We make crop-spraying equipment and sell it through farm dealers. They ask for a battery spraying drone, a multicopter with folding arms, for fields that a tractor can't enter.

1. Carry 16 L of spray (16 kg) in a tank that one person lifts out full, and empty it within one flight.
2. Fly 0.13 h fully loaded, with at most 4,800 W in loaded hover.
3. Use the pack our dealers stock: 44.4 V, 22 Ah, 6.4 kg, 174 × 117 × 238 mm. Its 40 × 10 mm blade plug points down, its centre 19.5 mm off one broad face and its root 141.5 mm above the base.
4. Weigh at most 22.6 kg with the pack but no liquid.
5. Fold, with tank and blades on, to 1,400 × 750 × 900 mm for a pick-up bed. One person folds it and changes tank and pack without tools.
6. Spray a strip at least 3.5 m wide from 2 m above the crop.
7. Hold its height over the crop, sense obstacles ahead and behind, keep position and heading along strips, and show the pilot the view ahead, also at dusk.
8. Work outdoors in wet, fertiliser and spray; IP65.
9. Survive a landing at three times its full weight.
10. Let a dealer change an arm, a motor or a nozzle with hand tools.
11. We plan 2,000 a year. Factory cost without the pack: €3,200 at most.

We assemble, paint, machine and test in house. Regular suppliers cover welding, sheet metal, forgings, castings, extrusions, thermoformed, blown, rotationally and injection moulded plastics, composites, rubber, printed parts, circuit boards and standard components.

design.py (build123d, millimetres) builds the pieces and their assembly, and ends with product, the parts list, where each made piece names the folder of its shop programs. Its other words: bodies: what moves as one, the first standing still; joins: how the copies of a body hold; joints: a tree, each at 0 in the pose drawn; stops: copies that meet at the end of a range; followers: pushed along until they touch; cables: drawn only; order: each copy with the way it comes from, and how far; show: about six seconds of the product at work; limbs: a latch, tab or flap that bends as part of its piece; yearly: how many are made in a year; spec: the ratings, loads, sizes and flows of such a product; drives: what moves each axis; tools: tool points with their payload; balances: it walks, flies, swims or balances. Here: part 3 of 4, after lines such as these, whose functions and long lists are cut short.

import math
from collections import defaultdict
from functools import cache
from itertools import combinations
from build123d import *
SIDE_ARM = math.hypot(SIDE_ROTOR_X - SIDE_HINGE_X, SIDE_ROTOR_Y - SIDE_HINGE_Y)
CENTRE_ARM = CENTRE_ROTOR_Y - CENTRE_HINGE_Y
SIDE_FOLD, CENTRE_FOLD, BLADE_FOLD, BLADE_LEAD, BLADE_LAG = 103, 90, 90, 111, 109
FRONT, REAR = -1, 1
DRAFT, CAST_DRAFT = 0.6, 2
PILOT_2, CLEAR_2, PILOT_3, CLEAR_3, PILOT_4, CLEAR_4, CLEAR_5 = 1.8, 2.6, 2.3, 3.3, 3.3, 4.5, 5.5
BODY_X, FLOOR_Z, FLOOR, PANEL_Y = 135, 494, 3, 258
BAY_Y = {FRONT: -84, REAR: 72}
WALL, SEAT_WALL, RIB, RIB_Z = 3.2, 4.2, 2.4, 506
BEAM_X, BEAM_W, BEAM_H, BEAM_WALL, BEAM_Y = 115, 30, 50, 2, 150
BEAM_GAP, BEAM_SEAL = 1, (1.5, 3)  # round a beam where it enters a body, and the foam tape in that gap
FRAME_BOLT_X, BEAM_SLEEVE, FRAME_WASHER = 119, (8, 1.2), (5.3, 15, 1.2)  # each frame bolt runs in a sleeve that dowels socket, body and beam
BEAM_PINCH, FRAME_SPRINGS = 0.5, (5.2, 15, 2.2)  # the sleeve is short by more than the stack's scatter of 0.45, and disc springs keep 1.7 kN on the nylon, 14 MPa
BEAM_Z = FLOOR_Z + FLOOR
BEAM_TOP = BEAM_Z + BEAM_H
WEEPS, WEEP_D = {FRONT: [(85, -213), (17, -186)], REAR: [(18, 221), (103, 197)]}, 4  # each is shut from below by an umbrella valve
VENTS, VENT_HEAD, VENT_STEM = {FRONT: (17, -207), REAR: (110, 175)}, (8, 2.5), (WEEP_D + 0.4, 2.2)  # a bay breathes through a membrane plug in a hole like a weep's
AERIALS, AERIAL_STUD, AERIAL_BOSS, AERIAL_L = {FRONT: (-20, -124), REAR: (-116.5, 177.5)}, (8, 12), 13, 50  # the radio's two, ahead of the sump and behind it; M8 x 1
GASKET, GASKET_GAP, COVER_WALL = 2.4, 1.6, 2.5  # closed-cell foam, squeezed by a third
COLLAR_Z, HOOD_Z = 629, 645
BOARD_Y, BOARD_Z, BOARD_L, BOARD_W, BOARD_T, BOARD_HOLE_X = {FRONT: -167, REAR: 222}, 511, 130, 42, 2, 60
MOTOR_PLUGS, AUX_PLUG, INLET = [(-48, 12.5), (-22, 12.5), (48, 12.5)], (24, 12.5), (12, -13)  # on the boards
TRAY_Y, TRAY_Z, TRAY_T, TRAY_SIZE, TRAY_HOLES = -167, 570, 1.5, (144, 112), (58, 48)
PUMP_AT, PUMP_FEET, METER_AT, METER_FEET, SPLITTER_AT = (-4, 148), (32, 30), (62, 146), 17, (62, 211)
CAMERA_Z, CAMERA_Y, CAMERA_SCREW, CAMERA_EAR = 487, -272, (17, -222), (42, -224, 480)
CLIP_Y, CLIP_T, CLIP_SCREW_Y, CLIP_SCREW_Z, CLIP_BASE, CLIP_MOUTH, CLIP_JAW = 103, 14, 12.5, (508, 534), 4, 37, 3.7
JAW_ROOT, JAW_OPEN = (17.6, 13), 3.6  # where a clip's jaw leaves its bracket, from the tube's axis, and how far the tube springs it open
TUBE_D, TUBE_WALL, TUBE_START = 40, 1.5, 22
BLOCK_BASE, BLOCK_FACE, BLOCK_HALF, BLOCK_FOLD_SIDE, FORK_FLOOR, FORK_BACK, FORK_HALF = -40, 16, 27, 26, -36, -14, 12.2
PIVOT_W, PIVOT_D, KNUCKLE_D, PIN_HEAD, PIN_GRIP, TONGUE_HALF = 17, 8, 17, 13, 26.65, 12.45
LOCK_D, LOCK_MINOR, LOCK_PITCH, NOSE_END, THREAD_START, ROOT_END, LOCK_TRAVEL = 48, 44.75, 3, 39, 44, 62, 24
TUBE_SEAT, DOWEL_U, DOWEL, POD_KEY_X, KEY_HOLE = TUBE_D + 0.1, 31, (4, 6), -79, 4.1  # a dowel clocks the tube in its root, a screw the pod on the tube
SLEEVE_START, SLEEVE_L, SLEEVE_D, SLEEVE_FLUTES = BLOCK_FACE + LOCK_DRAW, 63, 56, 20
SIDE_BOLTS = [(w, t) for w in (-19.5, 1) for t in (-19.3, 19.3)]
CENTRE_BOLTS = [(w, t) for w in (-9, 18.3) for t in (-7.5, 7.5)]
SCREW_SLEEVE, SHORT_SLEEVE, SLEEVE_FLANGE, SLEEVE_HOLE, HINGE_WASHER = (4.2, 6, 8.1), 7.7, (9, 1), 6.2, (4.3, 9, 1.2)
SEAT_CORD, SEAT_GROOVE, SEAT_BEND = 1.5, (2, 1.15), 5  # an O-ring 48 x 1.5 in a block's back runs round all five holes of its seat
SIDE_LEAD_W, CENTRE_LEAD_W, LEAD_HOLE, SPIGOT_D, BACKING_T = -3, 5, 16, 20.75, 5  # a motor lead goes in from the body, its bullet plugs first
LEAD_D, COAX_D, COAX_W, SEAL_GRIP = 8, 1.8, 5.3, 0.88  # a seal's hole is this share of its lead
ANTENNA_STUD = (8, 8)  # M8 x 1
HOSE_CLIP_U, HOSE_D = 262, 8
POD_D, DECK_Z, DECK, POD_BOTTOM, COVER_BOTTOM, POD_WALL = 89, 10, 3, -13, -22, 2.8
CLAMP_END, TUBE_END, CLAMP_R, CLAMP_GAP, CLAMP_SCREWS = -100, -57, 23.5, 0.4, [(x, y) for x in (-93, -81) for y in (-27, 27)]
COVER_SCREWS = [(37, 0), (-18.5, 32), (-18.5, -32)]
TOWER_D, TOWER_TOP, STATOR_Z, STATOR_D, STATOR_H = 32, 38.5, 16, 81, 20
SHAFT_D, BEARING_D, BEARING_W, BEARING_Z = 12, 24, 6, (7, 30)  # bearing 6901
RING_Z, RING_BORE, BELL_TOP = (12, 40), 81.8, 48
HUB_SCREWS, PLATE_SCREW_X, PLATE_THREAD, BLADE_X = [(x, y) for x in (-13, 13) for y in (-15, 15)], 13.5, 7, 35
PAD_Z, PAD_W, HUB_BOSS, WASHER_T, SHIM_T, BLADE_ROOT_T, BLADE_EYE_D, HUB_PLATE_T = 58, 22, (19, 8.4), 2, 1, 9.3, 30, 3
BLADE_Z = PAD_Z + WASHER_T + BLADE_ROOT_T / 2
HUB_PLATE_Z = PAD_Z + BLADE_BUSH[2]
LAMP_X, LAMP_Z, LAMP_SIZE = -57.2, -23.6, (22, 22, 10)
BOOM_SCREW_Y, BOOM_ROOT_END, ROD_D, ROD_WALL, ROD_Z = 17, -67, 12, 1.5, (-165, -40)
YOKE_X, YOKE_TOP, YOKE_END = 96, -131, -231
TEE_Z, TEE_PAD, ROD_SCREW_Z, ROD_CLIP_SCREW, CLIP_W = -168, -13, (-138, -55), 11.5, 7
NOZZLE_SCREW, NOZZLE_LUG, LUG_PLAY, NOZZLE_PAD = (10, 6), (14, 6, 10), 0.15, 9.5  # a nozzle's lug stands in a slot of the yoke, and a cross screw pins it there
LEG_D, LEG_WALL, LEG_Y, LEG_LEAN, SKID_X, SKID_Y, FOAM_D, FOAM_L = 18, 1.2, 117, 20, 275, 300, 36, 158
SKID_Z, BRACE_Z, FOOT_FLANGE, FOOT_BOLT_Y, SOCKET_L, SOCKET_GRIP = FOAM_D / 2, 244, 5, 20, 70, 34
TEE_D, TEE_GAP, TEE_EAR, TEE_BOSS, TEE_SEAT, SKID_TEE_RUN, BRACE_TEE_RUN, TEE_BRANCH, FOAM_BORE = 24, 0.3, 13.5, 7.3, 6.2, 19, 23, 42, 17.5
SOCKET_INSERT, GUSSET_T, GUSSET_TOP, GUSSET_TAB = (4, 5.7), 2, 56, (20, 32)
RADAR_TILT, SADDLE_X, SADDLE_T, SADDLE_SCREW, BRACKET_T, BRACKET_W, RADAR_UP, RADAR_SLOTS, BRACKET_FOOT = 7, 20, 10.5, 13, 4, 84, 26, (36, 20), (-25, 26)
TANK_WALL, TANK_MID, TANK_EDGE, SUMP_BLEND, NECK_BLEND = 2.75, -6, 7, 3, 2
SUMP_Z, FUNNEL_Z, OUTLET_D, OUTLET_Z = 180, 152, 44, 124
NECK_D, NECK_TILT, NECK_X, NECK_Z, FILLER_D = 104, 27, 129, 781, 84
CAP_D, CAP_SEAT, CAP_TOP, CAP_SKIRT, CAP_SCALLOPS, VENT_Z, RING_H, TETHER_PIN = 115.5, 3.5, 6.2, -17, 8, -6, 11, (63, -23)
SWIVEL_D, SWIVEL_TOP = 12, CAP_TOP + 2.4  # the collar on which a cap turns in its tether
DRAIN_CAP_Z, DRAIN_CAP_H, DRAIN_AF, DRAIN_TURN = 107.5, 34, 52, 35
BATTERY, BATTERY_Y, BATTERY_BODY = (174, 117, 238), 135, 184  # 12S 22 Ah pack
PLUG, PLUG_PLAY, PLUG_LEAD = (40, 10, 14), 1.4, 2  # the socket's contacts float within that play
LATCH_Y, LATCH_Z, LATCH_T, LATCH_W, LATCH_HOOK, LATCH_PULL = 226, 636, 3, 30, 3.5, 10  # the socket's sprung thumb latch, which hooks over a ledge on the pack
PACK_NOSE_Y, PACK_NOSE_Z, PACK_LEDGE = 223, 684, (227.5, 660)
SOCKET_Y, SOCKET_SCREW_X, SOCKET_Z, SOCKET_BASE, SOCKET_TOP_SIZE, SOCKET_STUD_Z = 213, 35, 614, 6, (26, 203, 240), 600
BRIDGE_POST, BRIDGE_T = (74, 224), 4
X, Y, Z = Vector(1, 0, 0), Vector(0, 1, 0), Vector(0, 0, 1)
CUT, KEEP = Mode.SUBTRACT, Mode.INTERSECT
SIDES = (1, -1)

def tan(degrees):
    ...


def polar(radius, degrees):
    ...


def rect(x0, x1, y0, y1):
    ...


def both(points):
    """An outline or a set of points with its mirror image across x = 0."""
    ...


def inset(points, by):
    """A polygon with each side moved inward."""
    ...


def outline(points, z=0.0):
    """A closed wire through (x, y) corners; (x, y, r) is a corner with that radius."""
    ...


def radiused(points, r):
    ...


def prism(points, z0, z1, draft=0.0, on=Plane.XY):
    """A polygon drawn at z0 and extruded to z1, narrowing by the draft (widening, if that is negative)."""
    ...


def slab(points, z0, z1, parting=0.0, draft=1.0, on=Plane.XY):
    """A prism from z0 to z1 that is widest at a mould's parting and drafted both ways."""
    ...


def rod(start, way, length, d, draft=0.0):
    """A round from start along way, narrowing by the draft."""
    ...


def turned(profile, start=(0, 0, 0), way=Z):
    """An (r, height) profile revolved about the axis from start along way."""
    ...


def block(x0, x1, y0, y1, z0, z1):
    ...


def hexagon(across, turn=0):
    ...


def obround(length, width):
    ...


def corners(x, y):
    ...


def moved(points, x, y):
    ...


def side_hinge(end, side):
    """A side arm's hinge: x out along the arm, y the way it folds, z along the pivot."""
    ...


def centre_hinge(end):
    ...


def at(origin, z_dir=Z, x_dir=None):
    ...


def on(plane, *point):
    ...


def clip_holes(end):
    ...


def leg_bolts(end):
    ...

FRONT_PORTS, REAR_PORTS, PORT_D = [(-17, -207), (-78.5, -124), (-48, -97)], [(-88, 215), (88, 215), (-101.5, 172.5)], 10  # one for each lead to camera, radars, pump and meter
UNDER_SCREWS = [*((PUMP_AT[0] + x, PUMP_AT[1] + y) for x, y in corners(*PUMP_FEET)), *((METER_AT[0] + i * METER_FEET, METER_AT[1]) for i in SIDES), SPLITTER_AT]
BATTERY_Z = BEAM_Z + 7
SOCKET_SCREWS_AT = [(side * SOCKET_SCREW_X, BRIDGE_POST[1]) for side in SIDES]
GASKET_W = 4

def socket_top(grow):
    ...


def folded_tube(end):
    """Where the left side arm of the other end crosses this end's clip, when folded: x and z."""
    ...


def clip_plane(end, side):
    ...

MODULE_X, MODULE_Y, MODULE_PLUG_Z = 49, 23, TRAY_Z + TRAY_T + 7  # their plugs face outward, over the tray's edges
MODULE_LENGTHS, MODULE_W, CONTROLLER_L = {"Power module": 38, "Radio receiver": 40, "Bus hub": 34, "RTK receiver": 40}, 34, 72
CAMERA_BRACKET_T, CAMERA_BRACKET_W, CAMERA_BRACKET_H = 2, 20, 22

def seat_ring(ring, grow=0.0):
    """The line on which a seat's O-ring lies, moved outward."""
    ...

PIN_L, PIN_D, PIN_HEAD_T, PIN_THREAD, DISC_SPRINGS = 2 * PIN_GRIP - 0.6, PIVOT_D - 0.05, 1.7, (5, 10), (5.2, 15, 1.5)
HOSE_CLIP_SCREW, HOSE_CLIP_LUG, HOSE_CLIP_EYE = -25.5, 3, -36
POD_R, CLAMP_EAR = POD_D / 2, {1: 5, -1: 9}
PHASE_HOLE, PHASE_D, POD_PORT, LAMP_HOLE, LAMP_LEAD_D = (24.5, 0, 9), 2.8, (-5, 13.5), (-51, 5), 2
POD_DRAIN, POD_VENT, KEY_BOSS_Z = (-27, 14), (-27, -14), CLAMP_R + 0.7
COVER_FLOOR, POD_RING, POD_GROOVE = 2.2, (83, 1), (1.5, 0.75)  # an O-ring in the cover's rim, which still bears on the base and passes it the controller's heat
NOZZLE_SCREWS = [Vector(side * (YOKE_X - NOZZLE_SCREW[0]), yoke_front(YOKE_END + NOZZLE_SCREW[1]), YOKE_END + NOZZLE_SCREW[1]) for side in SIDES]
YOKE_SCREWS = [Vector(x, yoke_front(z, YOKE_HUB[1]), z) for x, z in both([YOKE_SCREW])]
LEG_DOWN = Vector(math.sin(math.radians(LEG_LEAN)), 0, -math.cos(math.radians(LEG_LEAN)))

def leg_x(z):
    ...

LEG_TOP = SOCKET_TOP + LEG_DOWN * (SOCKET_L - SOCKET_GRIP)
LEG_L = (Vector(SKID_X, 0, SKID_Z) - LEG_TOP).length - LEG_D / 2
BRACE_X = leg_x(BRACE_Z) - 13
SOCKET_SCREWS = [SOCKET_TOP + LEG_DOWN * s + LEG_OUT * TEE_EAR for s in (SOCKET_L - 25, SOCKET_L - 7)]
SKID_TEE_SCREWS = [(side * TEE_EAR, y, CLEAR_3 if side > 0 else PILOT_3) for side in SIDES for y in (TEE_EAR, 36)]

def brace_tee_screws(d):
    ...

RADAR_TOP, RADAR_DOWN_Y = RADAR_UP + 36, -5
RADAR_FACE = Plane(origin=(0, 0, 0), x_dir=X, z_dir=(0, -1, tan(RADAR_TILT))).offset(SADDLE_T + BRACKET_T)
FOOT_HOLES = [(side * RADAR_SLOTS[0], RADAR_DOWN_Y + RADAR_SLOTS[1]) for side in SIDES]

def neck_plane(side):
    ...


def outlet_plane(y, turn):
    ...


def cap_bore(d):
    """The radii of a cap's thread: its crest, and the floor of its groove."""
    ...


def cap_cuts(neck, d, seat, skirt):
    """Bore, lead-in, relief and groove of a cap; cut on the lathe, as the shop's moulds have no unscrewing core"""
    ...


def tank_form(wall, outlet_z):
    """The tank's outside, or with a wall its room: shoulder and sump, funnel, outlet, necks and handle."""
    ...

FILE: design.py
def make_tank():
    outside, room = tank_form(0, OUTLET_Z), tank_form(TANK_WALL, OUTLET_Z - 1)
    with BuildPart() as tank:
        add(outside)
        add(room, mode=CUT)
        add([rod(on(neck_plane(side), 0, 0, 1), -neck_plane(side).z_dir, 6, FILLER_D) for side in SIDES], mode=CUT)
    return tank.part


def make_filler_cap(tapped=True):
    r, vent = cap_bore(NECK_D)[0] - 0.25, 4 if tapped else 3.2
    with BuildPart() as cap:
        add(turned([(vent + (0 if tapped else 0.15), SWIVEL_TOP), (SWIVEL_D / 2 - 0.05, SWIVEL_TOP), (SWIVEL_D / 2, CAP_TOP), (CAP_D / 2 - 2.4, CAP_TOP), (CAP_D / 2 - 0.35, CAP_TOP - 2), (CAP_D / 2, CAP_SKIRT), (r + 0.2, CAP_SKIRT), (r, CAP_SEAT), (7.5, CAP_SEAT), (7.3, VENT_Z), (vent, VENT_Z)]))
        add([rod((*polar(CAP_D / 2 + 18.1, (k + 0.5) * 360 / CAP_SCALLOPS), CAP_SKIRT), Z, CAP_TOP - CAP_SKIRT + 2, 40, -DRAFT) for k in range(CAP_SCALLOPS)], mode=CUT)
        add([prism(rect(15, 42, -1, 1), CAP_TOP - 1, CAP_TOP + 1.2).rotate(Axis.Z, angle) for angle in (90, 180, 270)])
        for cut in cap_cuts(Plane.XY, NECK_D, CAP_SEAT, CAP_SKIRT) if tapped else ():
            add(cut, mode=CUT)
        add(turned([(44, CAP_TOP - 0.5), (46, CAP_TOP - 0.5), (46, CAP_TOP + 1), (44, CAP_TOP + 1)]), mode=CUT)
    return cap.part


CAP_GASKET = (NECK_D + 3, FILLER_D + 3.6, 4)  # it is tucked in behind the cap's thread, and seals on the rim, round the strainer's flange


def make_cap_gasket():
    with BuildPart() as gasket:
        with BuildSketch():
            Circle(CAP_GASKET[0] / 2)
            Circle(CAP_GASKET[1] / 2, mode=CUT)
        extrude(amount=CAP_GASKET[2])
    return gasket.part


RING_TOP, TETHER_W, TETHER_HOLE = CAP_SKIRT - 0.3, 12, 2.7
RING_STRETCH = 0.7  # the soft ring is stretched over the neck by this much a side


def ring_windows():
    return [prism(radiused(rect(-13, 13, TETHER_PIN[1] - 2.2, TETHER_PIN[1] + 2.2), 2), side * 48, side * 80, on=Plane.XZ) for side in SIDES]


def make_tether_ring():
    r, low, (x, z) = NECK_D / 2, RING_TOP - RING_H, TETHER_PIN
    with BuildPart() as ring:
        add(turned([(r - RING_STRETCH, RING_TOP), (r + 4.6, RING_TOP), (r + 4.8, z), (r + 4.6, low), (r - RING_STRETCH + 0.1, low)]))
        for side in SIDES:
            lug = prism([(r + 2, z - 4), (x + 4, z - 4, 3.9), (x + 4, z + 4, 3.9), (r + 2, z + 4)], -12, 12, on=Plane.XZ)
            add(lug & slab(rect(r, x + 6, side * (TETHER_W / 2 + 0.3), side * 10), z - 5, z + 5, z))
        add(ring_windows(), mode=CUT)
        add(rod((x, -12, z), Y, 24, TETHER_HOLE), mode=CUT)
    return ring.part


def make_cap_tether():
    (x, z), t = TETHER_PIN, 2
    with BuildPart() as strap:
        add(prism([(0, CAP_TOP), (x + 18, CAP_TOP, 12), (x + 18, z + 1, 12), (x, z + 1), (x, z + 1 - t), (x + 18 + t, z + 1 - t, 12 + t), (x + 18 + t, CAP_TOP + t, 12 + t), (0, CAP_TOP + t)], -TETHER_W / 2, TETHER_W / 2, on=Plane.XZ))
        add([rod((0, 0, CAP_TOP), Z, t, 26), rod((x, -TETHER_W / 2, z), Y, TETHER_W, 7.4)])
        add([rod((0, 0, CAP_TOP), Z, t, SWIVEL_D + 0.4), rod((x, -TETHER_W / 2, z), Y, TETHER_W, 3.1)], mode=CUT)
    return strap.part


DRAIN_SEAT, OUTLET_GASKET = OUTLET_Z - 1.6, (38, OUTLET_D - 1, 2)
FITTING_Z, FITTING_THREAD, FITTING_L = DRAIN_CAP_Z + 7.6, 8, 22  # M8 x 1, as long as it is wide
FITTING_SEAT = DRAIN_AF / 2 - (DRAIN_CAP_Z + DRAIN_CAP_H - FITTING_Z - 6) * tan(1)


def fitting_core():
    return rod((0, FITTING_SEAT - FITTING_THREAD - 0.2, FITTING_Z), Y, 60, FITTING_THREAD - 1.5, -DRAFT)


def make_outlet_cap(tapped=True):
    top, r, flat = DRAIN_CAP_Z + DRAIN_CAP_H, OUTLET_D / 2, DRAIN_AF / 2
    bore = cap_bore(OUTLET_D)[0] - 0.25
    with BuildPart() as cap:
        add(rod((0, 0, top), -Z, DRAIN_CAP_H, DRAIN_AF + 2.6, 1))
        add(prism([polar(flat / math.cos(math.pi / 8), 22.5 + 45 * k) for k in range(8)], top, DRAIN_CAP_Z, 1), mode=KEEP)
        add(rod((0, 0, DRAIN_SEAT - 3), -Z, 20, 70).cut(rod((0, 0, DRAIN_SEAT - 3), -Z, 20, OUTLET_D + 2, 1), prism(rect(-7.6, 7.6, 0, 40), DRAIN_SEAT - 3, DRAIN_CAP_Z, 1)), mode=CUT)
        add(turned([(0, DRAIN_CAP_Z + 3), (r - 2.8, DRAIN_CAP_Z + 3), (r - 2.7, DRAIN_SEAT), (bore, DRAIN_SEAT), (bore + 0.2, top), (0, top)]), mode=CUT)
        add(prism(rect(-5.5, 5.5, FITTING_SEAT - FITTING_THREAD - 0.2, r - 2), DRAIN_CAP_Z + 2, FITTING_Z + 5.5, 1))
        add([prism(rect(r - 5.5, r - 2, -1, 1), DRAIN_CAP_Z + 2, DRAIN_SEAT - 0.2, 1).rotate(Axis.Z, 45 + 90 * k) for k in range(4)])  # rests for the strainer
        for cut in cap_cuts(outlet_plane(0, -DRAIN_TURN), OUTLET_D, OUTLET_Z - DRAIN_SEAT, OUTLET_Z - top) if tapped else ():
            add(cut, mode=CUT)
        add(rod((0, flat, FITTING_Z), -Y, 10, FITTING_THREAD) if tapped else fitting_core(), mode=CUT)
    return cap.part


# ---------------------------------------------------------------- bought units
def make_stator():
    with BuildPart() as stator:
        add(turned([(TOWER_D / 2, STATOR_Z), (STATOR_D / 2, STATOR_Z), (STATOR_D / 2, STATOR_Z + STATOR_H), (TOWER_D / 2, STATOR_Z + STATOR_H)]))
        add([block(STATOR_D / 2 - 2, STATOR_D, -0.9, 0.9, 0, 40).rotate(Axis.Z, 10 * k + 5) for k in range(36)], mode=CUT)
        add([block(27, 38, -2, 2, STATOR_Z - 3, STATOR_Z + STATOR_H + 3).rotate(Axis.Z, 10 * k) for k in range(36)])
    return stator.part


def make_magnet_ring():
    with BuildPart() as ring:
        add(turned([(RING_BORE / 2, RING_Z[1]), (POD_R - 0.2, RING_Z[1]), (POD_R - 0.2, RING_Z[0]), (POD_R - 1.6, RING_Z[0]), (POD_R - 1.6, STATOR_Z), (RING_BORE / 2, STATOR_Z)]))
    return ring.part


ESC_TOP, ESC_END, ESC_RIDGE, PHASE_Z = -7, -18, (-8, 1), -3.5  # the ridge holds its sealed sockets: supply, throttle and lamp toward the port, the phases on the other side


def make_speed_controller():
    with BuildPart() as esc:
        add([prism(radiused(rect(ESC_END, 29, -22, 22), 6), COVER_BOTTOM + COVER_FLOOR, ESC_TOP), block(ESC_END, ESC_RIDGE[0], -16, 16, ESC_TOP, ESC_RIDGE[1])])
        add([block(-5, 5, side * (BOOM_SCREW_Y - 5), side * 23, COVER_BOTTOM, ESC_TOP) for side in SIDES], mode=CUT)
    return esc.part


def make_battery():
    x, y = BATTERY[0] / 2, BATTERY[1] / 2
    with BuildPart() as pack:
        add(prism([(14 - x, -y), (x - 14, -y), (x, 14 - y), (x, y - 14), (x - 14, y), (14 - x, y), (-x, y - 14), (-x, 14 - y)], 0, BATTERY_BODY))
        chamfer(pack.edges().group_by(Axis.Z)[-1], 6)
        chamfer(pack.edges().group_by(Axis.Z)[0], 4)
        add(prism([(-52, BATTERY_BODY), (-46, BATTERY[2], 14), (46, BATTERY[2], 14), (52, BATTERY_BODY), (40, BATTERY_BODY), (36, BATTERY[2] - 12, 6), (-36, BATTERY[2] - 12, 6), (-40, BATTERY_BODY)], 2, 24, on=Plane.XZ))
        nose, (width, thick, length), (ledge_y, ledge_z) = HOOD_Z + 0.5, PLUG, PACK_LEDGE
        blade = moved(rect(-width / 2, width / 2, -thick / 2, thick / 2), 0, SOCKET_Y)
        catch = [(PACK_NOSE_Y, ledge_z - 10), (ledge_y, ledge_z - 3), (ledge_y, ledge_z), (PACK_NOSE_Y, ledge_z)]
        add([Pos(0, -BATTERY_Y, -BATTERY_Z) * feature for feature in (block(-28, 28, BATTERY_Y + y - 7, PACK_NOSE_Y, nose, PACK_NOSE_Z), prism(blade, nose, nose - length + PLUG_LEAD),
                                                                      prism(blade, nose - length + PLUG_LEAD, nose - length, 35), prism(catch, -LATCH_W / 2, LATCH_W / 2, on=Plane.YZ))])
    return pack.part


SOCKET_SEAL_Z = HOOD_Z - COVER_WALL - GASKET_GAP


def make_battery_socket():
    (width, thick, length), half = PLUG, LATCH_W / 2 + 0.2
    slot = moved(inset(rect(-width / 2, width / 2, -thick / 2, thick / 2), -PLUG_PLAY), 0, SOCKET_Y)
    stem = prism(rect(LATCH_Y - LATCH_T / 2 - 0.02, LATCH_Y + LATCH_T / 2 + 0.02, LATCH_Z, HOOD_Z + 2), -half, half, on=Plane.YZ)
    with BuildPart() as socket:
        add([prism(socket_top(0), SOCKET_Z, HOOD_Z), prism(socket_top(GASKET_W), SOCKET_SEAL_Z - 4, SOCKET_SEAL_Z),
             prism(radiused(rect(-SOCKET_SCREW_X - 5, SOCKET_SCREW_X + 5, BRIDGE_POST[1] - 7, BRIDGE_POST[1] + 7), 4), SOCKET_Z, SOCKET_Z + SOCKET_BASE)])
        add([rod((side * INLET[0], SOCKET_Y, SOCKET_STUD_Z), Z, SOCKET_Z - SOCKET_STUD_Z, 12) for side in SIDES])  # M6 studs, each with two ring lugs and a nut
        add([prism(slot, HOOD_Z - length - 0.5, HOOD_Z), prism(slot, HOOD_Z - PLUG_LEAD - 1, HOOD_Z, -30),
             stem, stem.rotate(Axis((0, LATCH_Y, LATCH_Z), -X), LATCH_PULL), rod((-half, LATCH_Y, LATCH_Z), X, 2 * half, 2 * LATCH_T + 0.2),
             *(rod((*p, SOCKET_Z), Z, SOCKET_BASE, CLEAR_3) for p in SOCKET_SCREWS_AT)], mode=CUT)
    return socket.part


def make_socket_latch():
    """Its pivot lies under its hook, so that the pack's pull can't open it."""
    (ledge_y, ledge_z), front, back = PACK_LEDGE, LATCH_Y - LATCH_T / 2, LATCH_Y + LATCH_T / 2
    face, tip, hook = ledge_y + 0.4, ledge_y - LATCH_HOOK, ledge_z + 0.3
    profile = [(front, LATCH_Z), (front, HOOD_Z + 2), (face, HOOD_Z + 7), (face, hook), (tip, hook), (tip, hook + 0.7), (face, hook + 8), (face, hook + 24), (face + 2, hook + 30), (face + 5, hook + 29),
               (face + LATCH_T, hook + 23), (face + LATCH_T, HOOD_Z + 6), (back, HOOD_Z + 1), (back, LATCH_Z)]
    with BuildPart() as latch:
        add([prism(profile, -LATCH_W / 2, LATCH_W / 2, on=Plane.YZ), rod((-LATCH_W / 2, LATCH_Y, LATCH_Z), X, LATCH_W, 2 * LATCH_T)])
    return latch.part


def make_socket_seal():
    with BuildPart() as seal:
        add(prism(socket_top(GASKET_W), 0, GASKET))
        add(prism(socket_top(0.2), 0, GASKET), mode=CUT)
    return seal.part


def module(x, y, z):
    with BuildPart() as case:
        add(prism(radiused(rect(-x / 2, x / 2, -y / 2, y / 2), 3), 0, z))
        chamfer(case.edges().group_by(Axis.Z)[-1], 1)
    return case.part


def make_flight_controller():
    return module(48, CONTROLLER_L, 16)


def make_power_module():
    return module(MODULE_LENGTHS["Power module"], MODULE_W, 15)


def make_radio_receiver():
    return module(MODULE_LENGTHS["Radio receiver"], MODULE_W, 13)


def make_bus_hub():
    return module(MODULE_LENGTHS["Bus hub"], MODULE_W, 12)


def make_rtk_receiver():
    return module(MODULE_LENGTHS["RTK receiver"], MODULE_W, 18)

def make_antenna():
    with BuildPart() as antenna:
        add(turned([(0, -ANTENNA_STUD[1]), (ANTENNA_STUD[0] / 2, -ANTENNA_STUD[1]), (ANTENNA_STUD[0] / 2, 0), (14, 0), (15, 1), (15, 8), (14.3, 8.5), (14.3, 16), (11.6, 19), (11.6, 61), (10.6, 62), (0, 62)]))
    return antenna.part


def make_aerial():
    (size, length), r = AERIAL_STUD, AERIAL_BOSS / 2
    with BuildPart() as aerial:
        add(turned([(0, -length), (size / 2, -length), (size / 2, 0), (r, 0), (r, 6), (4.8, 9), (4, AERIAL_L, 3), (0, AERIAL_L)]))
    return aerial.part


def make_radar():
    with BuildPart() as radar:
        add(prism(both([(16, -33), (20, -38), (34, -38), (42, -30), (42, 30), (34, 38), (20, 38), (16, 33)]), 0, 6))
        add(prism(both([(24, -33), (31, -26), (31, 26), (24, 33)]), 6, 26, 2))
        chamfer(radar.edges().group_by(Axis.Z)[-1], 1.5)
        add(block(-25, 25, -40, 28, 0, 1.2), mode=CUT)
        add(rod((0, 32, 12), Y, 9, 10))
        add([prism(moved(radiused(rect(-2.25, 2.25, -7, 7), 2.25), x, y), 0, 6) for x, y in corners(*RADAR_SLOTS)], mode=CUT)
        add([block(side * 34, side * 39, -9, 9, 2, 6) for side in SIDES], mode=CUT)
    return radar.part


LAMP_SPREAD = 34.5


def make_camera():
    ear, back = CAMERA_EAR[0] - CAMERA_BRACKET_T, CAMERA_EAR[1] - CAMERA_Y
    with BuildPart() as camera:
        add(prism(obround(100, 31), 0, -26, on=Plane.XZ))
        chamfer(camera.edges().group_by(Axis.Y)[0], 2)
        add([block(-ear, ear, 25, back + 6, -14, 1), rod((0, 0, -1), -Y, 9, 19)])
        add([rod((side * LAMP_SPREAD, 0, 0), Y, 3, 17) for side in SIDES], mode=CUT)
        add([rod((side * ear, back, CAMERA_EAR[2] - CAMERA_Z), -X * side, 9, 3) for side in SIDES], mode=CUT)
    return camera.part


def make_camera_glass():
    with BuildPart() as glass:
        Cylinder(6.5, 1.5, align=(Align.CENTER, Align.CENTER, Align.MIN))
    return glass.part


def make_spotlight():
    return make_camera_glass()


PUMP_DROP, PUMP_PORT, METER_PORT, TEE_PORT, TEE_HALF, FOOT_T = 25, (40, -54), 26, 20, 7, 3
PUSH_IN_D, PUSH_IN_DEPTH, WATERWAY = 13.6, 14, 5  # a push-in port for 8 mm hose


def make_pump():
    x, y = PUMP_PORT
    with BuildPart() as pump:
        add(prism(radiused(rect(-38, 38, -37, 37), 5), 0, -FOOT_T))
        add([rod((0, -18, -PUMP_DROP), Y, 62, 46), prism(radiused(rect(-24, 24, -PUMP_DROP - 24, -2), 8), 18, 66, on=Plane.XZ), rod((-x, y, -PUMP_DROP), X, 2 * x, PUSH_IN_D)])
        add([rod((side * x, y, -PUMP_DROP), -X * side, depth, d) for side in SIDES for depth, d in ((PUSH_IN_DEPTH, HOSE_D), (x, WATERWAY))], mode=CUT)
        add([rod((*foot, 0), -Z, FOOT_T, CLEAR_3) for foot in corners(*PUMP_FEET)], mode=CUT)
    return pump.part


def make_flow_meter():
    with BuildPart() as meter:
        add([prism(obround(2 * METER_FEET + 9, 12), 0, -FOOT_T), rod((0, 0, 0), -Z, 22, 26), rod((0, -METER_PORT, -TEE_HALF), Y, 2 * METER_PORT, PUSH_IN_D)])
        add([rod((0, side * METER_PORT, -TEE_HALF), -Y * side, depth, d) for side in SIDES for depth, d in ((PUSH_IN_DEPTH, HOSE_D), (METER_PORT, WATERWAY))], mode=CUT)
        add([rod((side * METER_FEET, 0, 0), -Z, FOOT_T, CLEAR_3) for side in SIDES], mode=CUT)
    return meter.part


def make_hose_tee():
    """A push-in tee with a fixing eye; it lies on z = 0, with the eye at the origin."""
    centre = Vector(0, 9, TEE_HALF)
    with BuildPart() as tee:
        add([rod(centre - X * TEE_PORT, X, 2 * TEE_PORT, 2 * TEE_HALF - 0.4), rod(centre, Y, TEE_PORT - 2, 2 * TEE_HALF - 1), prism(radiused(rect(-4, 4, -4, 8), 3), 0, FOOT_T)])
        add([rod(centre - X * TEE_PORT, X, 2 * TEE_PORT, HOSE_D), rod(centre, Y, TEE_PORT, HOSE_D - 0.2), rod((0, 0, 0), Z, FOOT_T, CLEAR_3), rod((0, 0, FOOT_T), Z, 12, 6)], mode=CUT)
    return tee.part


def make_release_collar():
    with BuildPart() as collet:
        add(turned([(HOSE_D / 2, 0), (5.5, 0), (5.5, 1.2), (6.8, 1.2), (6.8, 3), (HOSE_D / 2, 3)]))
    return collet.part


def make_nozzle_body():
    reach, width, top = NOZZLE_LUG
    with BuildPart() as nozzle:
        add(turned([(0, 24), (4.9, 24), (5.2, 0), (9, 0), (9, -3), (7, -4), (7, -28), (8, -29), (8, -33), (9.5, -35), (9.5, -37), (6, -37), (6, -44), (0, -44)]))
        add(turned([(0, 0), (7.5, 0), (7.5, 9), (13, 10), (13, 19), (10, 25), (7.5, 26), (7, 31), (0, 31)], (0, 0, -18), X))
        add([prism(rect(12, 30, -1, 1), -14, 14, on=Plane(origin=(0, 0, -18), x_dir=X, z_dir=way)) & turned([(0, 12), (14.4, 12), (13.5, 24), (8, 30), (0, 30)], (0, 0, -18), X) for way in (Y, Z)])
        add(prism([(0, -3), (-reach, -3, 3), (-reach, top, 3), (0, top)], -width / 2, width / 2, on=Plane.XZ))
        add([rod((0, 0, 24), -Z, 14, HOSE_D), rod((0, 0, 24), -Z, 70, 4), rod((-NOZZLE_SCREW[0], -width, NOZZLE_SCREW[1]), Y, 2 * width, CLEAR_3)], mode=CUT)
    return nozzle.part


def make_nozzle_collar():
    return washer(HOSE_D, 9.8, 2)


def make_nozzle_cap():
    with BuildPart() as cap:
        add(turned([(6, -37), (13, -37), (13, -50), (10.5, -56), (5.5, -57), (4.5, -62), (1, -62), (1, -48), (2, -44), (6, -44)]))
        add([prism([(side * 10, -42), (side * 16.5, -44), (side * 16.5, -59), (side * 7, -56), (side * 8, -52)], -2, 2, on=Plane.YZ) for side in SIDES])
    return cap.part


def basket(d, flange, depth, thick):
    with BuildPart() as strainer:
        add(turned([(0, -depth), (d / 2 - 4, -depth), (d / 2, 0), (flange / 2, 0), (flange / 2, thick), (d / 2 - 1, thick), (d / 2 - 4.9, 1 - depth), (0, 1 - depth)]))
        add([block(-d, d, -d / 60, d / 60, 4 - depth, -5).rotate(Axis.Z, 30 * k) for k in range(6)], mode=CUT)
    return strainer.part


def make_filler_strainer():
    return basket(FILLER_D - 1, FILLER_D + 3, 45, CAP_SEAT - 0.3)


def make_outlet_strainer():
    return basket(OUTLET_D - 9, OUTLET_GASKET[0] - 0.4, 26, 1.4)


def make_tank_outlet():
    with BuildPart() as fitting:
        add([prism(hexagon(13), 0, 5), rod((0, 0, 0), -Z, FITTING_THREAD, FITTING_THREAD), rod((0, 0, 5), Z, FITTING_L - 5, PUSH_IN_D - 1)])
        add([rod((0, 0, FITTING_L), -Z, PUSH_IN_DEPTH, HOSE_D), rod((0, 0, FITTING_L), -Z, FITTING_L + FITTING_THREAD, WATERWAY + 0.3)], mode=CUT)
    return fitting.part


def make_breather():
    with BuildPart() as vent:
        add(turned([(1, -15), (4, -15), (4, 0), (12, 0), (12, 2.5), (10.5, 4), (1, 4)]))
    return vent.part


def make_beam_seal():
    t, width = BEAM_SEAL
    with BuildPart() as tape:
        add(block(-BEAM_W / 2 - t, BEAM_W / 2 + t, -width / 2, width / 2, 0, BEAM_H + t))
        add(block(-BEAM_W / 2, BEAM_W / 2, -width, width, 0, BEAM_H), mode=CUT)
    return tape.part


def make_lamp_grommet():
    return washer(LAMP_LEAD_D * SEAL_GRIP, LAMP_HOLE[1] + 0.5, 3)


def make_grommet(lead_d=3):
    grip = lead_d / 2 - 0.25
    r, barb = (PORT_D / 2 + share * (PORT_D / 2 - grip) for share in (0.14, 0.25))
    with BuildPart() as grommet:
        add(turned([(grip, -1.5), (7, -1.5), (7, 0.1), (r, 0.1), (r, FLOOR), (barb, FLOOR), (4.6, FLOOR + 1.5), (grip, FLOOR + 1.5)]))
    return grommet.part


def make_drain_valve(floor=FLOOR):
    """An umbrella whose lip lies on a floor's underside; water reaches it along the flats of its barbed stem."""
    r = WEEP_D / 2
    with BuildPart() as valve:
        add(turned([(0, -2), (2.5, -1.8), (5, -0.4), (5, 0.1), (4.2, 0.1), (3, -0.8), (0, -0.8)]))
        add(turned([(0, -1), (r, -1), (r, floor), (r + 0.5, floor), (r - 0.8, floor + 2), (0, floor + 2)]) & block(-WEEP_D, WEEP_D, -0.9, 0.9, -1, floor + 2))
    return valve.part


def make_vent_plug():
    """A soft plug whose bore ends under the membrane in its head."""
    (head, height), (stem, length) = VENT_HEAD, VENT_STEM
    with BuildPart() as vent:
        add(turned([(0, height), (head / 2, height), (head / 2, 0), (stem / 2, 0), (stem / 2, 0.4 - length), (stem / 2 - 0.4, -length), (1, -length), (1, height - 0.5), (0, height - 0.5)]))
    return vent.part


# ---------------------------------------------------------------- standard parts
def o_ring(bore, cord):
    with BuildPart() as ring:
        Torus((bore + cord) / 2, cord / 2)
    return ring.part


def make_seat_seal(ring):
    """An O-ring as it lies in a hinge block's groove."""
    path = Plane.YZ * outline(seat_ring(ring), BLOCK_BASE + SEAT_GROOVE[1] / 2)
    with BuildPart() as seal:
        add(Solid.sweep(Face(Wire.make_circle(SEAT_CORD / 2, Plane(origin=path @ 0, z_dir=path % 0))), path))
    return seal.part


def make_insert():
    with BuildPart() as insert:
        add(turned(rect(1.5, SOCKET_INSERT[0] / 2, -SOCKET_INSERT[1], 0)))
    return insert.part


def cap_screw(d, length, head, key):
    with BuildPart() as screw:
        add(turned([(0, -length), (d * 0.38, -length), (d / 2, d * 0.12 - length), (d / 2, 0), (head / 2, 0), (head / 2, d * 0.9), (head * 0.45, d), (0, d)]))
        add(prism(hexagon(key), d * 0.45, d), mode=CUT)
    return screw.part


def button_screw(d, length, head, height, key):
    with BuildPart() as screw:
        add(turned([(0, -length), (d * 0.4, -length), (d / 2, d * 0.1 - length), (d / 2, 0), (head / 2, 0), (head / 2, height * 0.15), (head * 0.45, height * 0.4), (head * 0.25, height), (0, height)]))
        add(prism(hexagon(key), height * 0.4, height), mode=CUT)
    return screw.part


def tapping_screw(d, length):
    with BuildPart() as screw:
        add(turned([(0, -length), (d * 0.1, -length), (d / 2, d * 0.8 - length), (d / 2, 0), (d * 0.95, 0), (d * 0.95, d * 0.48), (d * 0.62, d * 0.83), (0, d * 0.83)]))
        add([block(-d * 0.45, d * 0.45, -d * 0.1, d * 0.1, d * 0.38, d).rotate(Axis.Z, turn) for turn in (0, 90)], mode=CUT)
    return screw.part


def washer(bore, d, t):
    with BuildPart() as disc:
        add(turned(rect(bore / 2, d / 2, 0, t)))
    return disc.part


def make_screw_sleeve(length=SCREW_SLEEVE[2]):
    (bore, d, _), (flange, t) = SCREW_SLEEVE, SLEEVE_FLANGE
    with BuildPart() as sleeve:
        add(turned([(bore / 2, t), (flange / 2, t), (flange / 2, 0), (d / 2, 0), (d / 2, -length), (bore / 2, -length)]))
    return sleeve.part


def dowel(d, length):
    with BuildPart() as pin:
        add(turned([(0, 0), (d * 0.4, 0), (d / 2, d * 0.1), (d / 2, length - d * 0.1), (d * 0.4, length), (0, length)]))
    return pin.part


def make_lock_nut():
    with BuildPart() as nut:
        add([prism(hexagon(8), 0, 4.7), rod((0, 0, 4.7), Z, 1.5, 7.5, 20)])
        add(rod((0, 0, 0), Z, 7, 5), mode=CUT)
    return nut.part


def make_tether_pin():
    with BuildPart() as pin:
        add(rod((0, 0, 0), Z, 20, 3))
    return pin.part


# ---------------------------------------------------------------- where each copy sits, what it moves with, and the order of assembly
PLACES, BODIES, ORDER, JOINS, JOINTS, STOPS, DRIVES, LIMBS, FOLLOWERS = defaultdict(list), defaultdict(list), [], [], [], [], [], [], []


def place(piece, plane, body="frame"):
    PLACES[piece].append(Location(plane))
    BODIES[body].append(f"{piece}-{len(PLACES[piece])}")
    return BODIES[body][-1]


def fit(piece, planes, way, travel, body="frame", steps=ORDER, join=None):
    """Places copies, lists the step that brings them in, and joins them to another copy."""
    names = [place(piece, plane, body) for plane in (planes if isinstance(planes, list) else [planes])]
    steps.append({"put": names, "from": tuple(way), "travel": travel})
    JOINS.extend([name, *join] for name in names if join)
    return names if isinstance(planes, list) else names[0]


def screw(piece, seats, way, travel=30, body="frame", steps=ORDER):
    return fit(piece, [at(seat, way) for seat in seats], way, travel, body, steps)


def group(name, steps, way, travel, into=ORDER):
    into += [{"group": name, "steps": steps}, {"put": ["@" + name], "from": tuple(way), "travel": travel}]


def hinge(name, parent, child, point, axis, **more):
    JOINTS.append({"name": name, "type": "hinge", "on": parent, "moves": child, "at": tuple(point), "axis": tuple(axis), **more})


def collars(tee, body, steps):
    ports = [((side * TEE_PORT, 9, TEE_HALF), tee.x_dir * side) for side in SIDES] + [((0, 7 + TEE_PORT, TEE_HALF), tee.y_dir)]
    steps[-1]["put"] += [place("Release collar", at(on(tee, *port), way), body) for port, way in ports]


# Name, hinge, length, hand of the rotor (1: anticlockwise from above); neighbours turn opposite ways, so that their torques cancel
ARMS = [("front", centre_hinge(FRONT), CENTRE_ARM, 1), ("front left", side_hinge(FRONT, 1), SIDE_ARM, -1), ("rear left", side_hinge(REAR, 1), SIDE_ARM, 1),
        ("rear", centre_hinge(REAR), CENTRE_ARM, -1), ("rear right", side_hinge(REAR, -1), SIDE_ARM, 1), ("front right", side_hinge(FRONT, -1), SIDE_ARM, -1)]
POD = {name: at(on(frame, length, 0, 0), Z, frame.x_dir) for name, frame, length, _ in ARMS}
UNLOCK = 360 * LOCK_TRAVEL / LOCK_PITCH


def build_frame():
    ORDER.append({"put": [place("Front body", Plane.XY)]})
    for side, name in zip(SIDES, ("left", "right")):
        steps = [{"put": [place("Side beam", at((side * BEAM_X, 0, BEAM_Z + BEAM_H / 2), Z, X * side))]}]
        fit("Beam seal", [at((side * BEAM_X, BAY_Y[end] + end * WALL / 2, BEAM_Z), Z, X) for end in SIDES], Z, 55, steps=steps, join=(steps[0]["put"][0], "glue"))
        group(name + " beam", steps, Y, 75)
    fit("Rear body", Plane.XY, Y, 135)
    for end in SIDES:
        bolts, foot = leg_bolts(end), FLOOR_Z - FOOT_FLANGE
        fit("Leg socket", [at((0, end * LEG_Y, 0), Z, X * side) for side in SIDES], -Z, 20)
        fit("Beam spacer", [at((x, y, foot)) for x, y in bolts], -Z, 60)
        fit("Frame washer", [at((x, y, foot), -Z) for x, y in bolts], -Z, 10)
        fit("Frame springs", [at((x, y, foot - FRAME_WASHER[2]), -Z) for x, y in bolts], -Z, 10)
        screw("Frame bolt", [(x, y, foot - FRAME_WASHER[2] - FRAME_SPRINGS[2]) for x, y in bolts], -Z, 75)
        fit("Frame washer", [at((x, y, BEAM_TOP)) for x, y in bolts], Z, 80)
        screw("Frame nut", [(x, y, BEAM_TOP + FRAME_WASHER[2]) for x, y in bolts], Z, 80)
    for name, frame, length, _ in ARMS:
        kind, bolts = ("Side", SIDE_BOLTS) if length == SIDE_ARM else ("Centre", CENTRE_BOLTS)
        u, lean = frame.x_dir, (frame.x_dir - Z * tan(DRAFT)).normalized()
        fit(f"{kind} backing plate", at(on(frame, BLOCK_BASE - SEAT_WALL - BACKING_T, 0, 0), lean, frame.y_dir - lean * frame.y_dir.dot(lean)), Z, 130)
        steps = [{"put": [place(f"{kind} hinge block", frame)]}]
        fit(f"{kind} seat seal", frame, -u, 10, steps=steps)
        group(name + " hinge block", steps, u, 20)
        seats = sorted((on(frame, FORK_FLOOR, w, t) for w, t in bolts), key=lambda seat: seat.Z)
        fit("Screw sleeve", [at(seat, u) for seat in seats[:2]], u, 90)
        fit("Short screw sleeve", [at(seat, u) for seat in seats[2:]], u, 90)
        screw("Hinge washer", [seat + u * SLEEVE_FLANGE[1] for seat in seats], u, 90)
        screw("Hinge screw, thread lock", [seat + u * (SLEEVE_FLANGE[1] + HINGE_WASHER[2]) for seat in seats], u, 95)
    for end, piece in ((FRONT, "Front arm clip"), (REAR, "Rear arm clip")):
        for side in SIDES:
            fit(piece, clip_plane(end, side), X * side, 20)
            screw("Clip screw", [seat + out * CLIP_BASE for seat, out in clip_holes(end) if out.X == side], X * side)
        fit("Radio aerial", at((*AERIALS[end], FLOOR_Z), -Z), -Z, 85)


def build_gear():
    legs = {}
    for end in SIDES:
        for side in SIDES:
            frame = at((0, end * LEG_Y, 0), Z, X * side)
            down = on(frame, *LEG_DOWN) - frame.origin
            socket = f"Leg socket-{len(legs) + 1}"
            legs[end, side] = fit("Leg", at(on(frame, *(LEG_TOP + LEG_DOWN * (LEG_L / 2))), down), down, 40, join=(socket, "clamp"))
            fit("Socket insert", [at(on(frame, *(p - Y * TEE_BOSS)), -frame.y_dir) for p in SOCKET_SCREWS], -frame.y_dir, 15, join=(socket, "press"))
            screw("Leg screw", [on(frame, *(p + Y * TEE_SEAT)) for p in SOCKET_SCREWS], frame.y_dir)
    for end in SIDES:
        brace = place("Brace", at((0, end * LEG_Y, BRACE_Z), X))
        steps = [{"put": [brace]}]
        for side in SIDES:
            gusset = at((side * (BRACKET_W - GUSSET_T) / 2 + end * GUSSET_T / 2, end * LEG_Y, BRACE_Z), -X * end, -Y * end)
            fit("Radar gusset", gusset, X * side, BRACE_X, steps=steps, join=(f"Radar bracket-{len(PLACES['Brace'])}", "glue"))
        group(("rear" if end == REAR else "front") + " brace", steps, Y * end, 45)
        for side in SIDES:
            tee = at((side * leg_x(BRACE_Z), end * LEG_Y, BRACE_Z), -Y * side, (-side * LEG_DOWN.X, 0, -LEG_DOWN.Z))
            tee = tee if tee.y_dir.X * side < 0 else at(tee.origin, -tee.z_dir, tee.x_dir)
            for piece, up in (("Brace tee base", -1), ("Brace tee cap", 1)):
                half = fit(piece, tee, tee.z_dir * up, 20, join=(legs[end, side], "clamp"))
                JOINS.append([half, brace, "clamp"])
            screw("Clamp screw", [on(tee, x, y, TEE_SEAT) for x, y, _ in brace_tee_screws(0)], tee.z_dir)
    for side in SIDES:
        skid = fit("Skid", at((side * SKID_X, 0, SKID_Z), Y), -Z, 20)
        up = Vector(-side * LEG_DOWN.X, 0, -LEG_DOWN.Z)
        for end in SIDES:
            tees = [at((side * SKID_X, end * LEG_Y, SKID_Z), (Y * i).cross(up), Y * i) for i in SIDES]
            for tee in tees:
                JOINS.append([fit("Skid tee half", tee, tee.z_dir, 20, join=(legs[end, side], "clamp")), skid, "clamp"])
            for tee in tees:
                screw("Clamp screw", [on(tee, x, y, TEE_SEAT) for x, y, d in SKID_TEE_SCREWS if d == CLEAR_3], tee.z_dir)
            fit("Skid sleeve", at((side * SKID_X, end * (SKID_Y - FOAM_L + 1), SKID_Z), Y * end), Y * end, FOAM_L + 5, join=(skid, "press"))


RADARS = []


def build_sensors():
    for end, brace in ((REAR, "Brace-1"), (FRONT, "Brace-2")):
        frame = at((0, end * LEG_Y, BRACE_Z), Z, -X * end)
        face = Plane(Location(frame) * Location(RADAR_FACE))
        for way in (face.z_dir, -face.z_dir):
            fit("Radar saddle", [at(frame.origin + X * (side * SADDLE_X), way, face.y_dir) for side in SIDES], way, 20, join=(brace, "clamp"))
        fit("Radar bracket", frame, Y * end, 60)
        screw("Saddle screw, thread lock", [on(face, x, y, -BRACKET_T - 2 * SADDLE_T) for x, y in corners(SADDLE_X, SADDLE_SCREW)], -face.z_dir, 60)
        RADARS.append(at(on(face, 0, RADAR_UP, 0), face.z_dir, face.x_dir))
        fit("Radar", RADARS[-1], face.z_dir, 20)
        screw("Radar screw, thread lock", [on(RADARS[-1], x, y, 6) for x, y in corners(*RADAR_SLOTS)], face.z_dir)
    RADARS.append(at(on(frame, 0, RADAR_DOWN_Y, BRACKET_FOOT[0] - BRACKET_T), -Z, X))
    fit("Radar", RADARS[-1], -Z, 20)
    screw("Radar screw, thread lock", [on(frame, x, y, BRACKET_FOOT[0] - BRACKET_T - 6) for x, y in FOOT_HOLES], -Z)
    fit("Camera bracket", at((0, CAMERA_EAR[1], FLOOR_Z), Z, X), -Z, 20)
    screw("Small screw", [(x, y, FLOOR_Z - CAMERA_BRACKET_T) for x, y in both([CAMERA_SCREW])], -Z)
    fit("Camera", at((0, CAMERA_Y, CAMERA_Z), Z, X), -Y, 70)
    ORDER[-1]["put"] += [place("Camera glass", at((0, CAMERA_Y - 9, CAMERA_Z - 1), -Y)), *(place("Spotlight", at((side * LAMP_SPREAD, CAMERA_Y + 3, CAMERA_Z), -Y)) for side in SIDES)]
    for side in SIDES:
        screw("Camera screw", [(side * CAMERA_EAR[0], *CAMERA_EAR[1:])], X * side)


PUMP, METER = at((*PUMP_AT, FLOOR_Z), Z, X), at((*METER_AT, FLOOR_Z), Z, X)
SPLITTER = at((*SPLITTER_AT, FLOOR_Z), -Z, X)
MODULES = {"Flight controller": (0, 0), **dict(zip(MODULE_LENGTHS, corners(MODULE_X, MODULE_Y)))}
BOARDS = {end: at((0, BOARD_Y[end], BOARD_Z), Z, X) for end in (FRONT, REAR)}


def build_equipment():
    fit("Pump", PUMP, -Z, 20)
    fit("Flow meter", METER, -Z, 20)
    fit("Hose tee", SPLITTER, -Z, 20)
    collars(SPLITTER, "frame", ORDER)
    screw("Small screw", [(x, y, FLOOR_Z - FOOT_T) for x, y in UNDER_SCREWS], -Z, 60)
    for piece, ports, body in (("Grommet", FRONT_PORTS, "Front body-1"), ("Pump grommet", REAR_PORTS[:1], "Rear body-1"), ("Grommet", REAR_PORTS[1:], "Rear body-1")):
        fit(piece, [at((x, y, FLOOR_Z)) for x, y in ports], -Z, 10, join=(body, "snap"))
    for end, body in ((FRONT, "Front body-1"), (REAR, "Rear body-1")):
        fit("Drain valve", [at((x, y, FLOOR_Z)) for x, y in both(WEEPS[end])], -Z, 10, join=(body, "snap"))
        fit("Vent plug", at((*VENTS[end], BEAM_Z)), Z, 130, join=(body, "press"))
        fit("Power board", BOARDS[end], Z, 130)
        screw("Small screw", [(side * BOARD_HOLE_X, BOARD_Y[end], BOARD_Z + BOARD_T) for side in SIDES], Z, 120)


def build_avionics():
    """What lies over the power boards goes in once their leads are plugged."""
    steps = [{"put": [place("Socket bridge", at((0, 0, SOCKET_Z - BRIDGE_T), Z, X))]}]
    socket, latch = fit("Battery socket", Plane.XY, Z, 20, steps=steps), place("Socket latch", Plane.XY, "battery latch")
    steps[-1]["put"].append(latch)
    hinge("battery latch", "frame", "battery latch", (0, LATCH_Y, LATCH_Z), -X, range=[0, LATCH_PULL], holds_by=[socket, latch])
    STOPS.extend({"joint": "battery latch", "at": end, "between": [latch, socket]} for end in (0, LATCH_PULL))
    screw("Socket screw, thread lock", [(x, y, SOCKET_Z + SOCKET_BASE) for x, y in SOCKET_SCREWS_AT], Z, 30, steps=steps)
    fit("Socket seal", at((0, 0, SOCKET_SEAL_Z), Z, X), Z, 55, steps=steps, join=(socket, "glue"))
    group("socket unit", steps, Z, 30)
    screw("Clamp screw", [(x, y, SOCKET_Z) for x, y in both([BRIDGE_POST])], Z)
    tray = fit("Avionics tray", at((0, TRAY_Y, TRAY_Z), Z, X), Z, 60)
    screw("Small screw", [(x, TRAY_Y + y, TRAY_Z + TRAY_T) for x, y in corners(*TRAY_HOLES)], Z)
    for piece, (x, y) in MODULES.items():
        fit(piece, at((x, TRAY_Y + y, TRAY_Z + TRAY_T), Z, X), Z, 50, join=(tray, "glue"))  # on damping foam tape


def build_rotor(name, pod, hand):
    arm, rotor, steps = name + " arm", name + " rotor", []
    base = place("Pod base", pod, arm)
    steps.append({"put": [base]})
    lower, upper = (at(on(pod, 0, 0, z), Z, pod.x_dir) for z in BEARING_Z)
    fit("Bearing outer ring", upper, -Z, 60, arm, steps, (base, "glue"))
    races = [place("Bearing inner ring", upper, rotor)]
    steps[-1]["put"].append(races[0])
    stator = fit("Stator", pod, Z, 40, arm, steps, (base, "glue"))
    fit("Phase seal", at(on(pod, *PHASE_HOLE[:2], DECK_Z - DECK - 0.7), Z, pod.x_dir), -Z, 25, arm, steps, (base, "press"))
    cap = place("Bell cap", turned_by(pod, 90), rotor)
    bell = [{"put": [cap]}]
    ring = fit("Magnet ring", pod, -Z, 15, rotor, bell, (cap, "glue"))
    shaft = fit("Rotor shaft", pod, Z, 50, rotor, bell, (cap, "press"))
    group(name + " bell", bell, Z, 50, steps)  # a drift backs the upper inner ring from below, and the lower bearing is pressed on by its inner ring
    fit("Bearing spacer", lower.offset(BEARING_W), -Z, 50, rotor, steps)
    fit("Preload spring", lower.offset(BEARING_W), -Z, 50, arm, steps)
    fit("Bearing outer ring", lower, -Z, 40, arm, steps, (base, "glue"))
    races.append(place("Bearing inner ring", lower, rotor))
    steps[-1]["put"].append(races[1])
    JOINS.extend([race, shaft, "press"] for race in races)
    fit("Shaft washer", at(on(pod, 0, 0, BEARING_Z[0] - 1.6)), -Z, 30, rotor, steps)
    screw("Shaft screw, thread lock", [on(pod, 0, 0, BEARING_Z[0] - 1.6)], -Z, 40, rotor, steps)
    fit("Pod bush", at(on(pod, -POD_R - 1, 0, POD_PORT[0]), pod.x_dir, Z), -pod.x_dir, 60, arm, steps, (base, "press"))
    fit("Lamp grommet", at(on(pod, LAMP_HOLE[0], 0, LAMP_Z + 0.6)), -Z, 10, arm, steps, (base, "press"))
    cover = place("Pod cover", pod, arm)
    sump = [{"put": [cover]}]
    fit("Pod drain valve", at(on(pod, *POD_DRAIN, COVER_BOTTOM)), -Z, 10, arm, sump, (cover, "snap"))
    fit("Vent plug", at(on(pod, *POD_VENT, COVER_BOTTOM + COVER_FLOOR)), Z, 20, arm, sump, (cover, "press"))
    fit("Speed controller", pod, Z, 20, arm, sump, (cover, "glue"))
    fit("Pod seal", at(on(pod, 0, 0, POD_BOTTOM - POD_GROOVE[1] / 2)), Z, 20, arm, sump)
    group(name + " controller", sump, -Z, 30, steps)
    screw("Cover screw, thread lock", [on(pod, x, y, POD_BOTTOM - 3) for x, y in COVER_SCREWS], -Z, 30, arm, steps)
    lamp = at(on(pod, LAMP_X, 0, LAMP_Z), Z, pod.x_dir)
    fit("Lamp board", at(lamp.origin, -Z, pod.x_dir), -Z, 15, arm, steps, (base, "glue"))
    fit("Lamp lens", lamp, -Z, 15, arm, steps, (base, "glue"))
    group(name + " pod", steps, -Z, 80)
    hinge(rotor, arm, rotor, pod.origin, Z * hand)
    DRIVES.append({"joint": rotor, "by": [stator, ring], "rated": 2.6, "peak": 5.5, "speed": 27000, "brake": False})  # 4,500 rpm on a charged pack, 4,200 at 44.4 V
    return base


def turned_by(plane, degrees):
    return at(plane.origin, plane.z_dir, plane.x_dir.rotate(Axis((0, 0, 0), plane.z_dir), degrees))


def build_propeller(name, pod, hand):
    rotor, hub = name + " rotor", turned_by(pod, 90)
    fit("Propeller hub", hub, Z, 20, rotor)
    screw("Pod screw, thread lock", [on(hub, x, y, BELL_TOP + 4) for x, y in HUB_SCREWS], Z, 40, rotor)
    pivots = [on(hub, side * BLADE_X, 0, 0) for side in SIDES]
    fit("Blade bush", [at(p + Z * PAD_Z) for p in pivots], Z, 20, rotor)
    fit("Blade washer", [at(p + Z * PAD_Z) for p in pivots], Z, 20, rotor)
    blades = [fit("CCW blade" if hand > 0 else "CW blade", at(p + Z * BLADE_Z, Z, hub.x_dir * side), Z, 30, f"{name} blade {k}") for k, p, side in zip((1, 2), pivots, SIDES)]
    washers = fit("Blade shim", [at(p + Z * (BLADE_Z + BLADE_ROOT_T / 2)) for p in pivots], Z, 20, rotor)
    fit("Blade wave washer", [at(p + Z * (BLADE_Z + BLADE_ROOT_T / 2 + SHIM_T)) for p in pivots], Z, 20, rotor)
    fit("Hub plate", at(pod.origin + Z * HUB_PLATE_Z, Z, hub.x_dir), Z, 20, rotor)
    screw("Blade bolt, thread lock", [p + Z * (HUB_PLATE_Z + HUB_PLATE_T) for p in pivots], Z, 30, rotor)
    screw("Plate screw, thread lock", [on(hub, side * PLATE_SCREW_X, 0, HUB_PLATE_Z + HUB_PLATE_T) for side in SIDES], Z, 30, rotor)
    for k, pivot, side, wing, pad in zip((1, 2), pivots, SIDES, blades, washers):  # positive angles fold both blades toward the body
        hinge(f"{name} blade {k}", rotor, f"{name} blade {k}", pivot + Z * BLADE_Z, Z * side, range=sorted([BLADE_LEAD * hand * side, -BLADE_LAG * hand * side]), holds_by=[pad, wing])


def stowed(name):
    """The lock run off and the blades folded: the front side arms' away from the body, the others' toward it."""
    way = -BLADE_FOLD if name.startswith("front ") else BLADE_FOLD
    return {name + " lock": UNLOCK, **{f"{name} blade {k}": way for k in (1, 2)}}


def build_arm(name, frame, length, hand):
    arm, u, side_arm = name + " arm", frame.x_dir, length == SIDE_ARM
    block_copy = f"{'Side' if side_arm else 'Centre'} hinge block-{len(PLACES['Side arm tube' if side_arm else 'Centre arm tube']) + 1}"
    lead_seat = at(on(frame, FORK_FLOOR, SIDE_LEAD_W if side_arm else CENTRE_LEAD_W, 0), u, frame.y_dir)  # the lead is drawn through the bare holes first
    fit("Twin lead seal" if name.startswith("front ") else "Lead seal", lead_seat, u, 90, join=(block_copy, "press"))
    root = fit("Arm root", frame, u, 70, arm)
    head, pivot = Z if side_arm else X, on(frame, 0, PIVOT_W, 0)
    fit("Pivot pin", at(pivot + head * PIN_GRIP, head), head, 65)
    fit("Pivot springs", at(pivot - head * PIN_GRIP, -head), -head, 10)
    screw("Pivot screw, thread lock", [pivot - head * (PIN_GRIP + DISC_SPRINGS[2])], -head, 20)
    tube = fit("Side arm tube" if side_arm else "Centre arm tube", at(on(frame, TUBE_START, 0, 0), Z, u), u, 50, arm, join=(root, "glue"))
    fit("Tube dowel", at(on(frame, DOWEL_U, TUBE_D / 2 - TUBE_WALL - 0.2, 0), frame.y_dir), frame.y_dir, 10, arm, join=(root, "press"))
    sleeve = fit("Lock sleeve", at(on(frame, SLEEVE_START, 0, 0), u, frame.y_dir), u, length, name + " sleeve")
    if name.startswith("front "):
        eye = at(on(frame, HOSE_CLIP_U, 0, 0), u, Z.cross(u))
        fit("Hose clip", eye, u, length - HOSE_CLIP_U, arm, join=(tube, "clamp"))
        screw("Small screw", [on(eye, HOSE_CLIP_LUG, HOSE_CLIP_SCREW, 0)], eye.x_dir, 20, arm)
    pod = POD[name]
    JOINS.append([build_rotor(name, pod, hand), tube, "clamp"])
    fit("Pod clamp", pod, Z, 60, arm, join=(tube, "clamp"))
    screw("Pod key screw, thread lock", [on(pod, POD_KEY_X, 0, KEY_BOSS_Z)], Z, 20, arm)
    screw("Pod clamp screw, thread lock", [on(pod, x, y, CLAMP_EAR[1]) for x, y in CLAMP_SCREWS], Z, 40, arm)
    after = stowed(name)
    if name.startswith("front "):  # the rear arm folds first, over this one
        other = name.replace("front", "rear")
        after = {**stowed(other), other + " fold": SIDE_FOLD, **after}
    fold = SIDE_FOLD if side_arm else CENTRE_FOLD
    hinge(name + " fold", "frame", arm, pivot, frame.z_dir, range=[0, fold], after=after, holds_by=[sleeve, block_copy])
    # The sleeve leaves its thread after 18 and then slides on the tube, where it stays captive
    JOINTS.append({"name": name + " lock", "type": "screw", "on": arm, "moves": name + " sleeve", "at": tuple(frame.origin), "axis": tuple(u), "pitch": LOCK_PITCH, "range": [0, UNLOCK], "comes_out": True})
    STOPS.append({"joint": name + " fold", "at": 0, "between": [tube, block_copy]})
    if side_arm:
        end, side = REAR if name.startswith("front") else FRONT, 1 if name.endswith("left") else -1
        clip, seat = f"{'Front' if end == FRONT else 'Rear'} arm clip-{1 if side > 0 else 2}", clip_plane(end, side)
        STOPS.append({"joint": name + " fold", "at": fold, "between": [tube, clip]})
        (x, z), (back, out) = folded_tube(end), JAW_ROOT
        for up, jaw in zip(SIDES, (name + " upper jaw", name + " lower jaw")):
            low, high = sorted((z + up * out, z + up * TUBE_D * 0.7))
            LIMBS.append({"name": jaw, "of": clip, "box": [(x - back - 2.7, -CLIP_T, low), (x + TUBE_D, CLIP_T, high)], "at": tuple(on(seat, x - back, 0, z + up * out)), "axis": tuple(seat.y_dir * -up), "range": [0, JAW_OPEN]})
            FOLLOWERS.append({"joint": jaw, "between": [clip, tube], "toward": -1})
    else:
        STOPS.append({"joint": name + " fold", "at": fold, "between": [root, block_copy]})


BOOMS = {"front left": POD["front left"], "front right": turned_by(POD["front right"], 180)}  # both tees face forward

BOOM_TEE = {name: at(on(boom, 0, TEE_PAD, TEE_Z - 9), -boom.y_dir, boom.x_dir) for name, boom in BOOMS.items()}


def build_boom(name, boom):
    arm = name + " arm"
    root = fit("Boom root", boom, -Z, 20, arm)
    seats = [on(boom, 0, side * BOOM_SCREW_Y, COVER_BOTTOM - SCREW_SLEEVE[2]) for side in SIDES]
    fit("Screw sleeve", [at(seat, -Z) for seat in seats], -Z, 20, arm)
    screw("Boom screw, thread lock", [seat - Z * SLEEVE_FLANGE[1] for seat in seats], -Z, 30, arm)
    tube = fit("Boom rod", boom, -Z, 35, arm, join=(root, "glue"))
    clip = boom.offset(YOKE_TOP + CLIP_W / 2)
    fit("Rod clip", clip, -Z, 45, arm, join=(tube, "clamp"))
    screw("Small screw", [on(clip, HOSE_CLIP_LUG, ROD_CLIP_SCREW, 0)], boom.x_dir, 20, arm)
    fit("Nozzle yoke", boom, -Z, 40, arm)
    screw("Small screw", [on(boom, -8.9, 0, z) for z in ROD_SCREW_Z], -boom.x_dir, 20, arm)
    screw("Clamp screw", [on(boom, *seat) for seat in YOKE_SCREWS], -boom.y_dir, 20, arm)
    for side in SIDES:
        nozzle = at(on(boom, side * YOKE_X, 0, YOKE_END), Z, boom.x_dir * side)
        fit("Nozzle body", nozzle, -Z, 30, arm)
        ORDER[-1]["put"] += [place("Nozzle cap", nozzle, arm), place("Nozzle collar", nozzle.offset(24), arm)]
    screw("Nozzle screw", [on(boom, *seat) for seat in NOZZLE_SCREWS], -boom.y_dir, 20, arm)
    tee = BOOM_TEE[name]
    fit("Hose tee", tee, tee.z_dir, 20, arm)
    collars(tee, arm, ORDER)
    screw("Small screw", [on(tee, 0, 0, FOOT_T)], tee.z_dir, 25, arm)
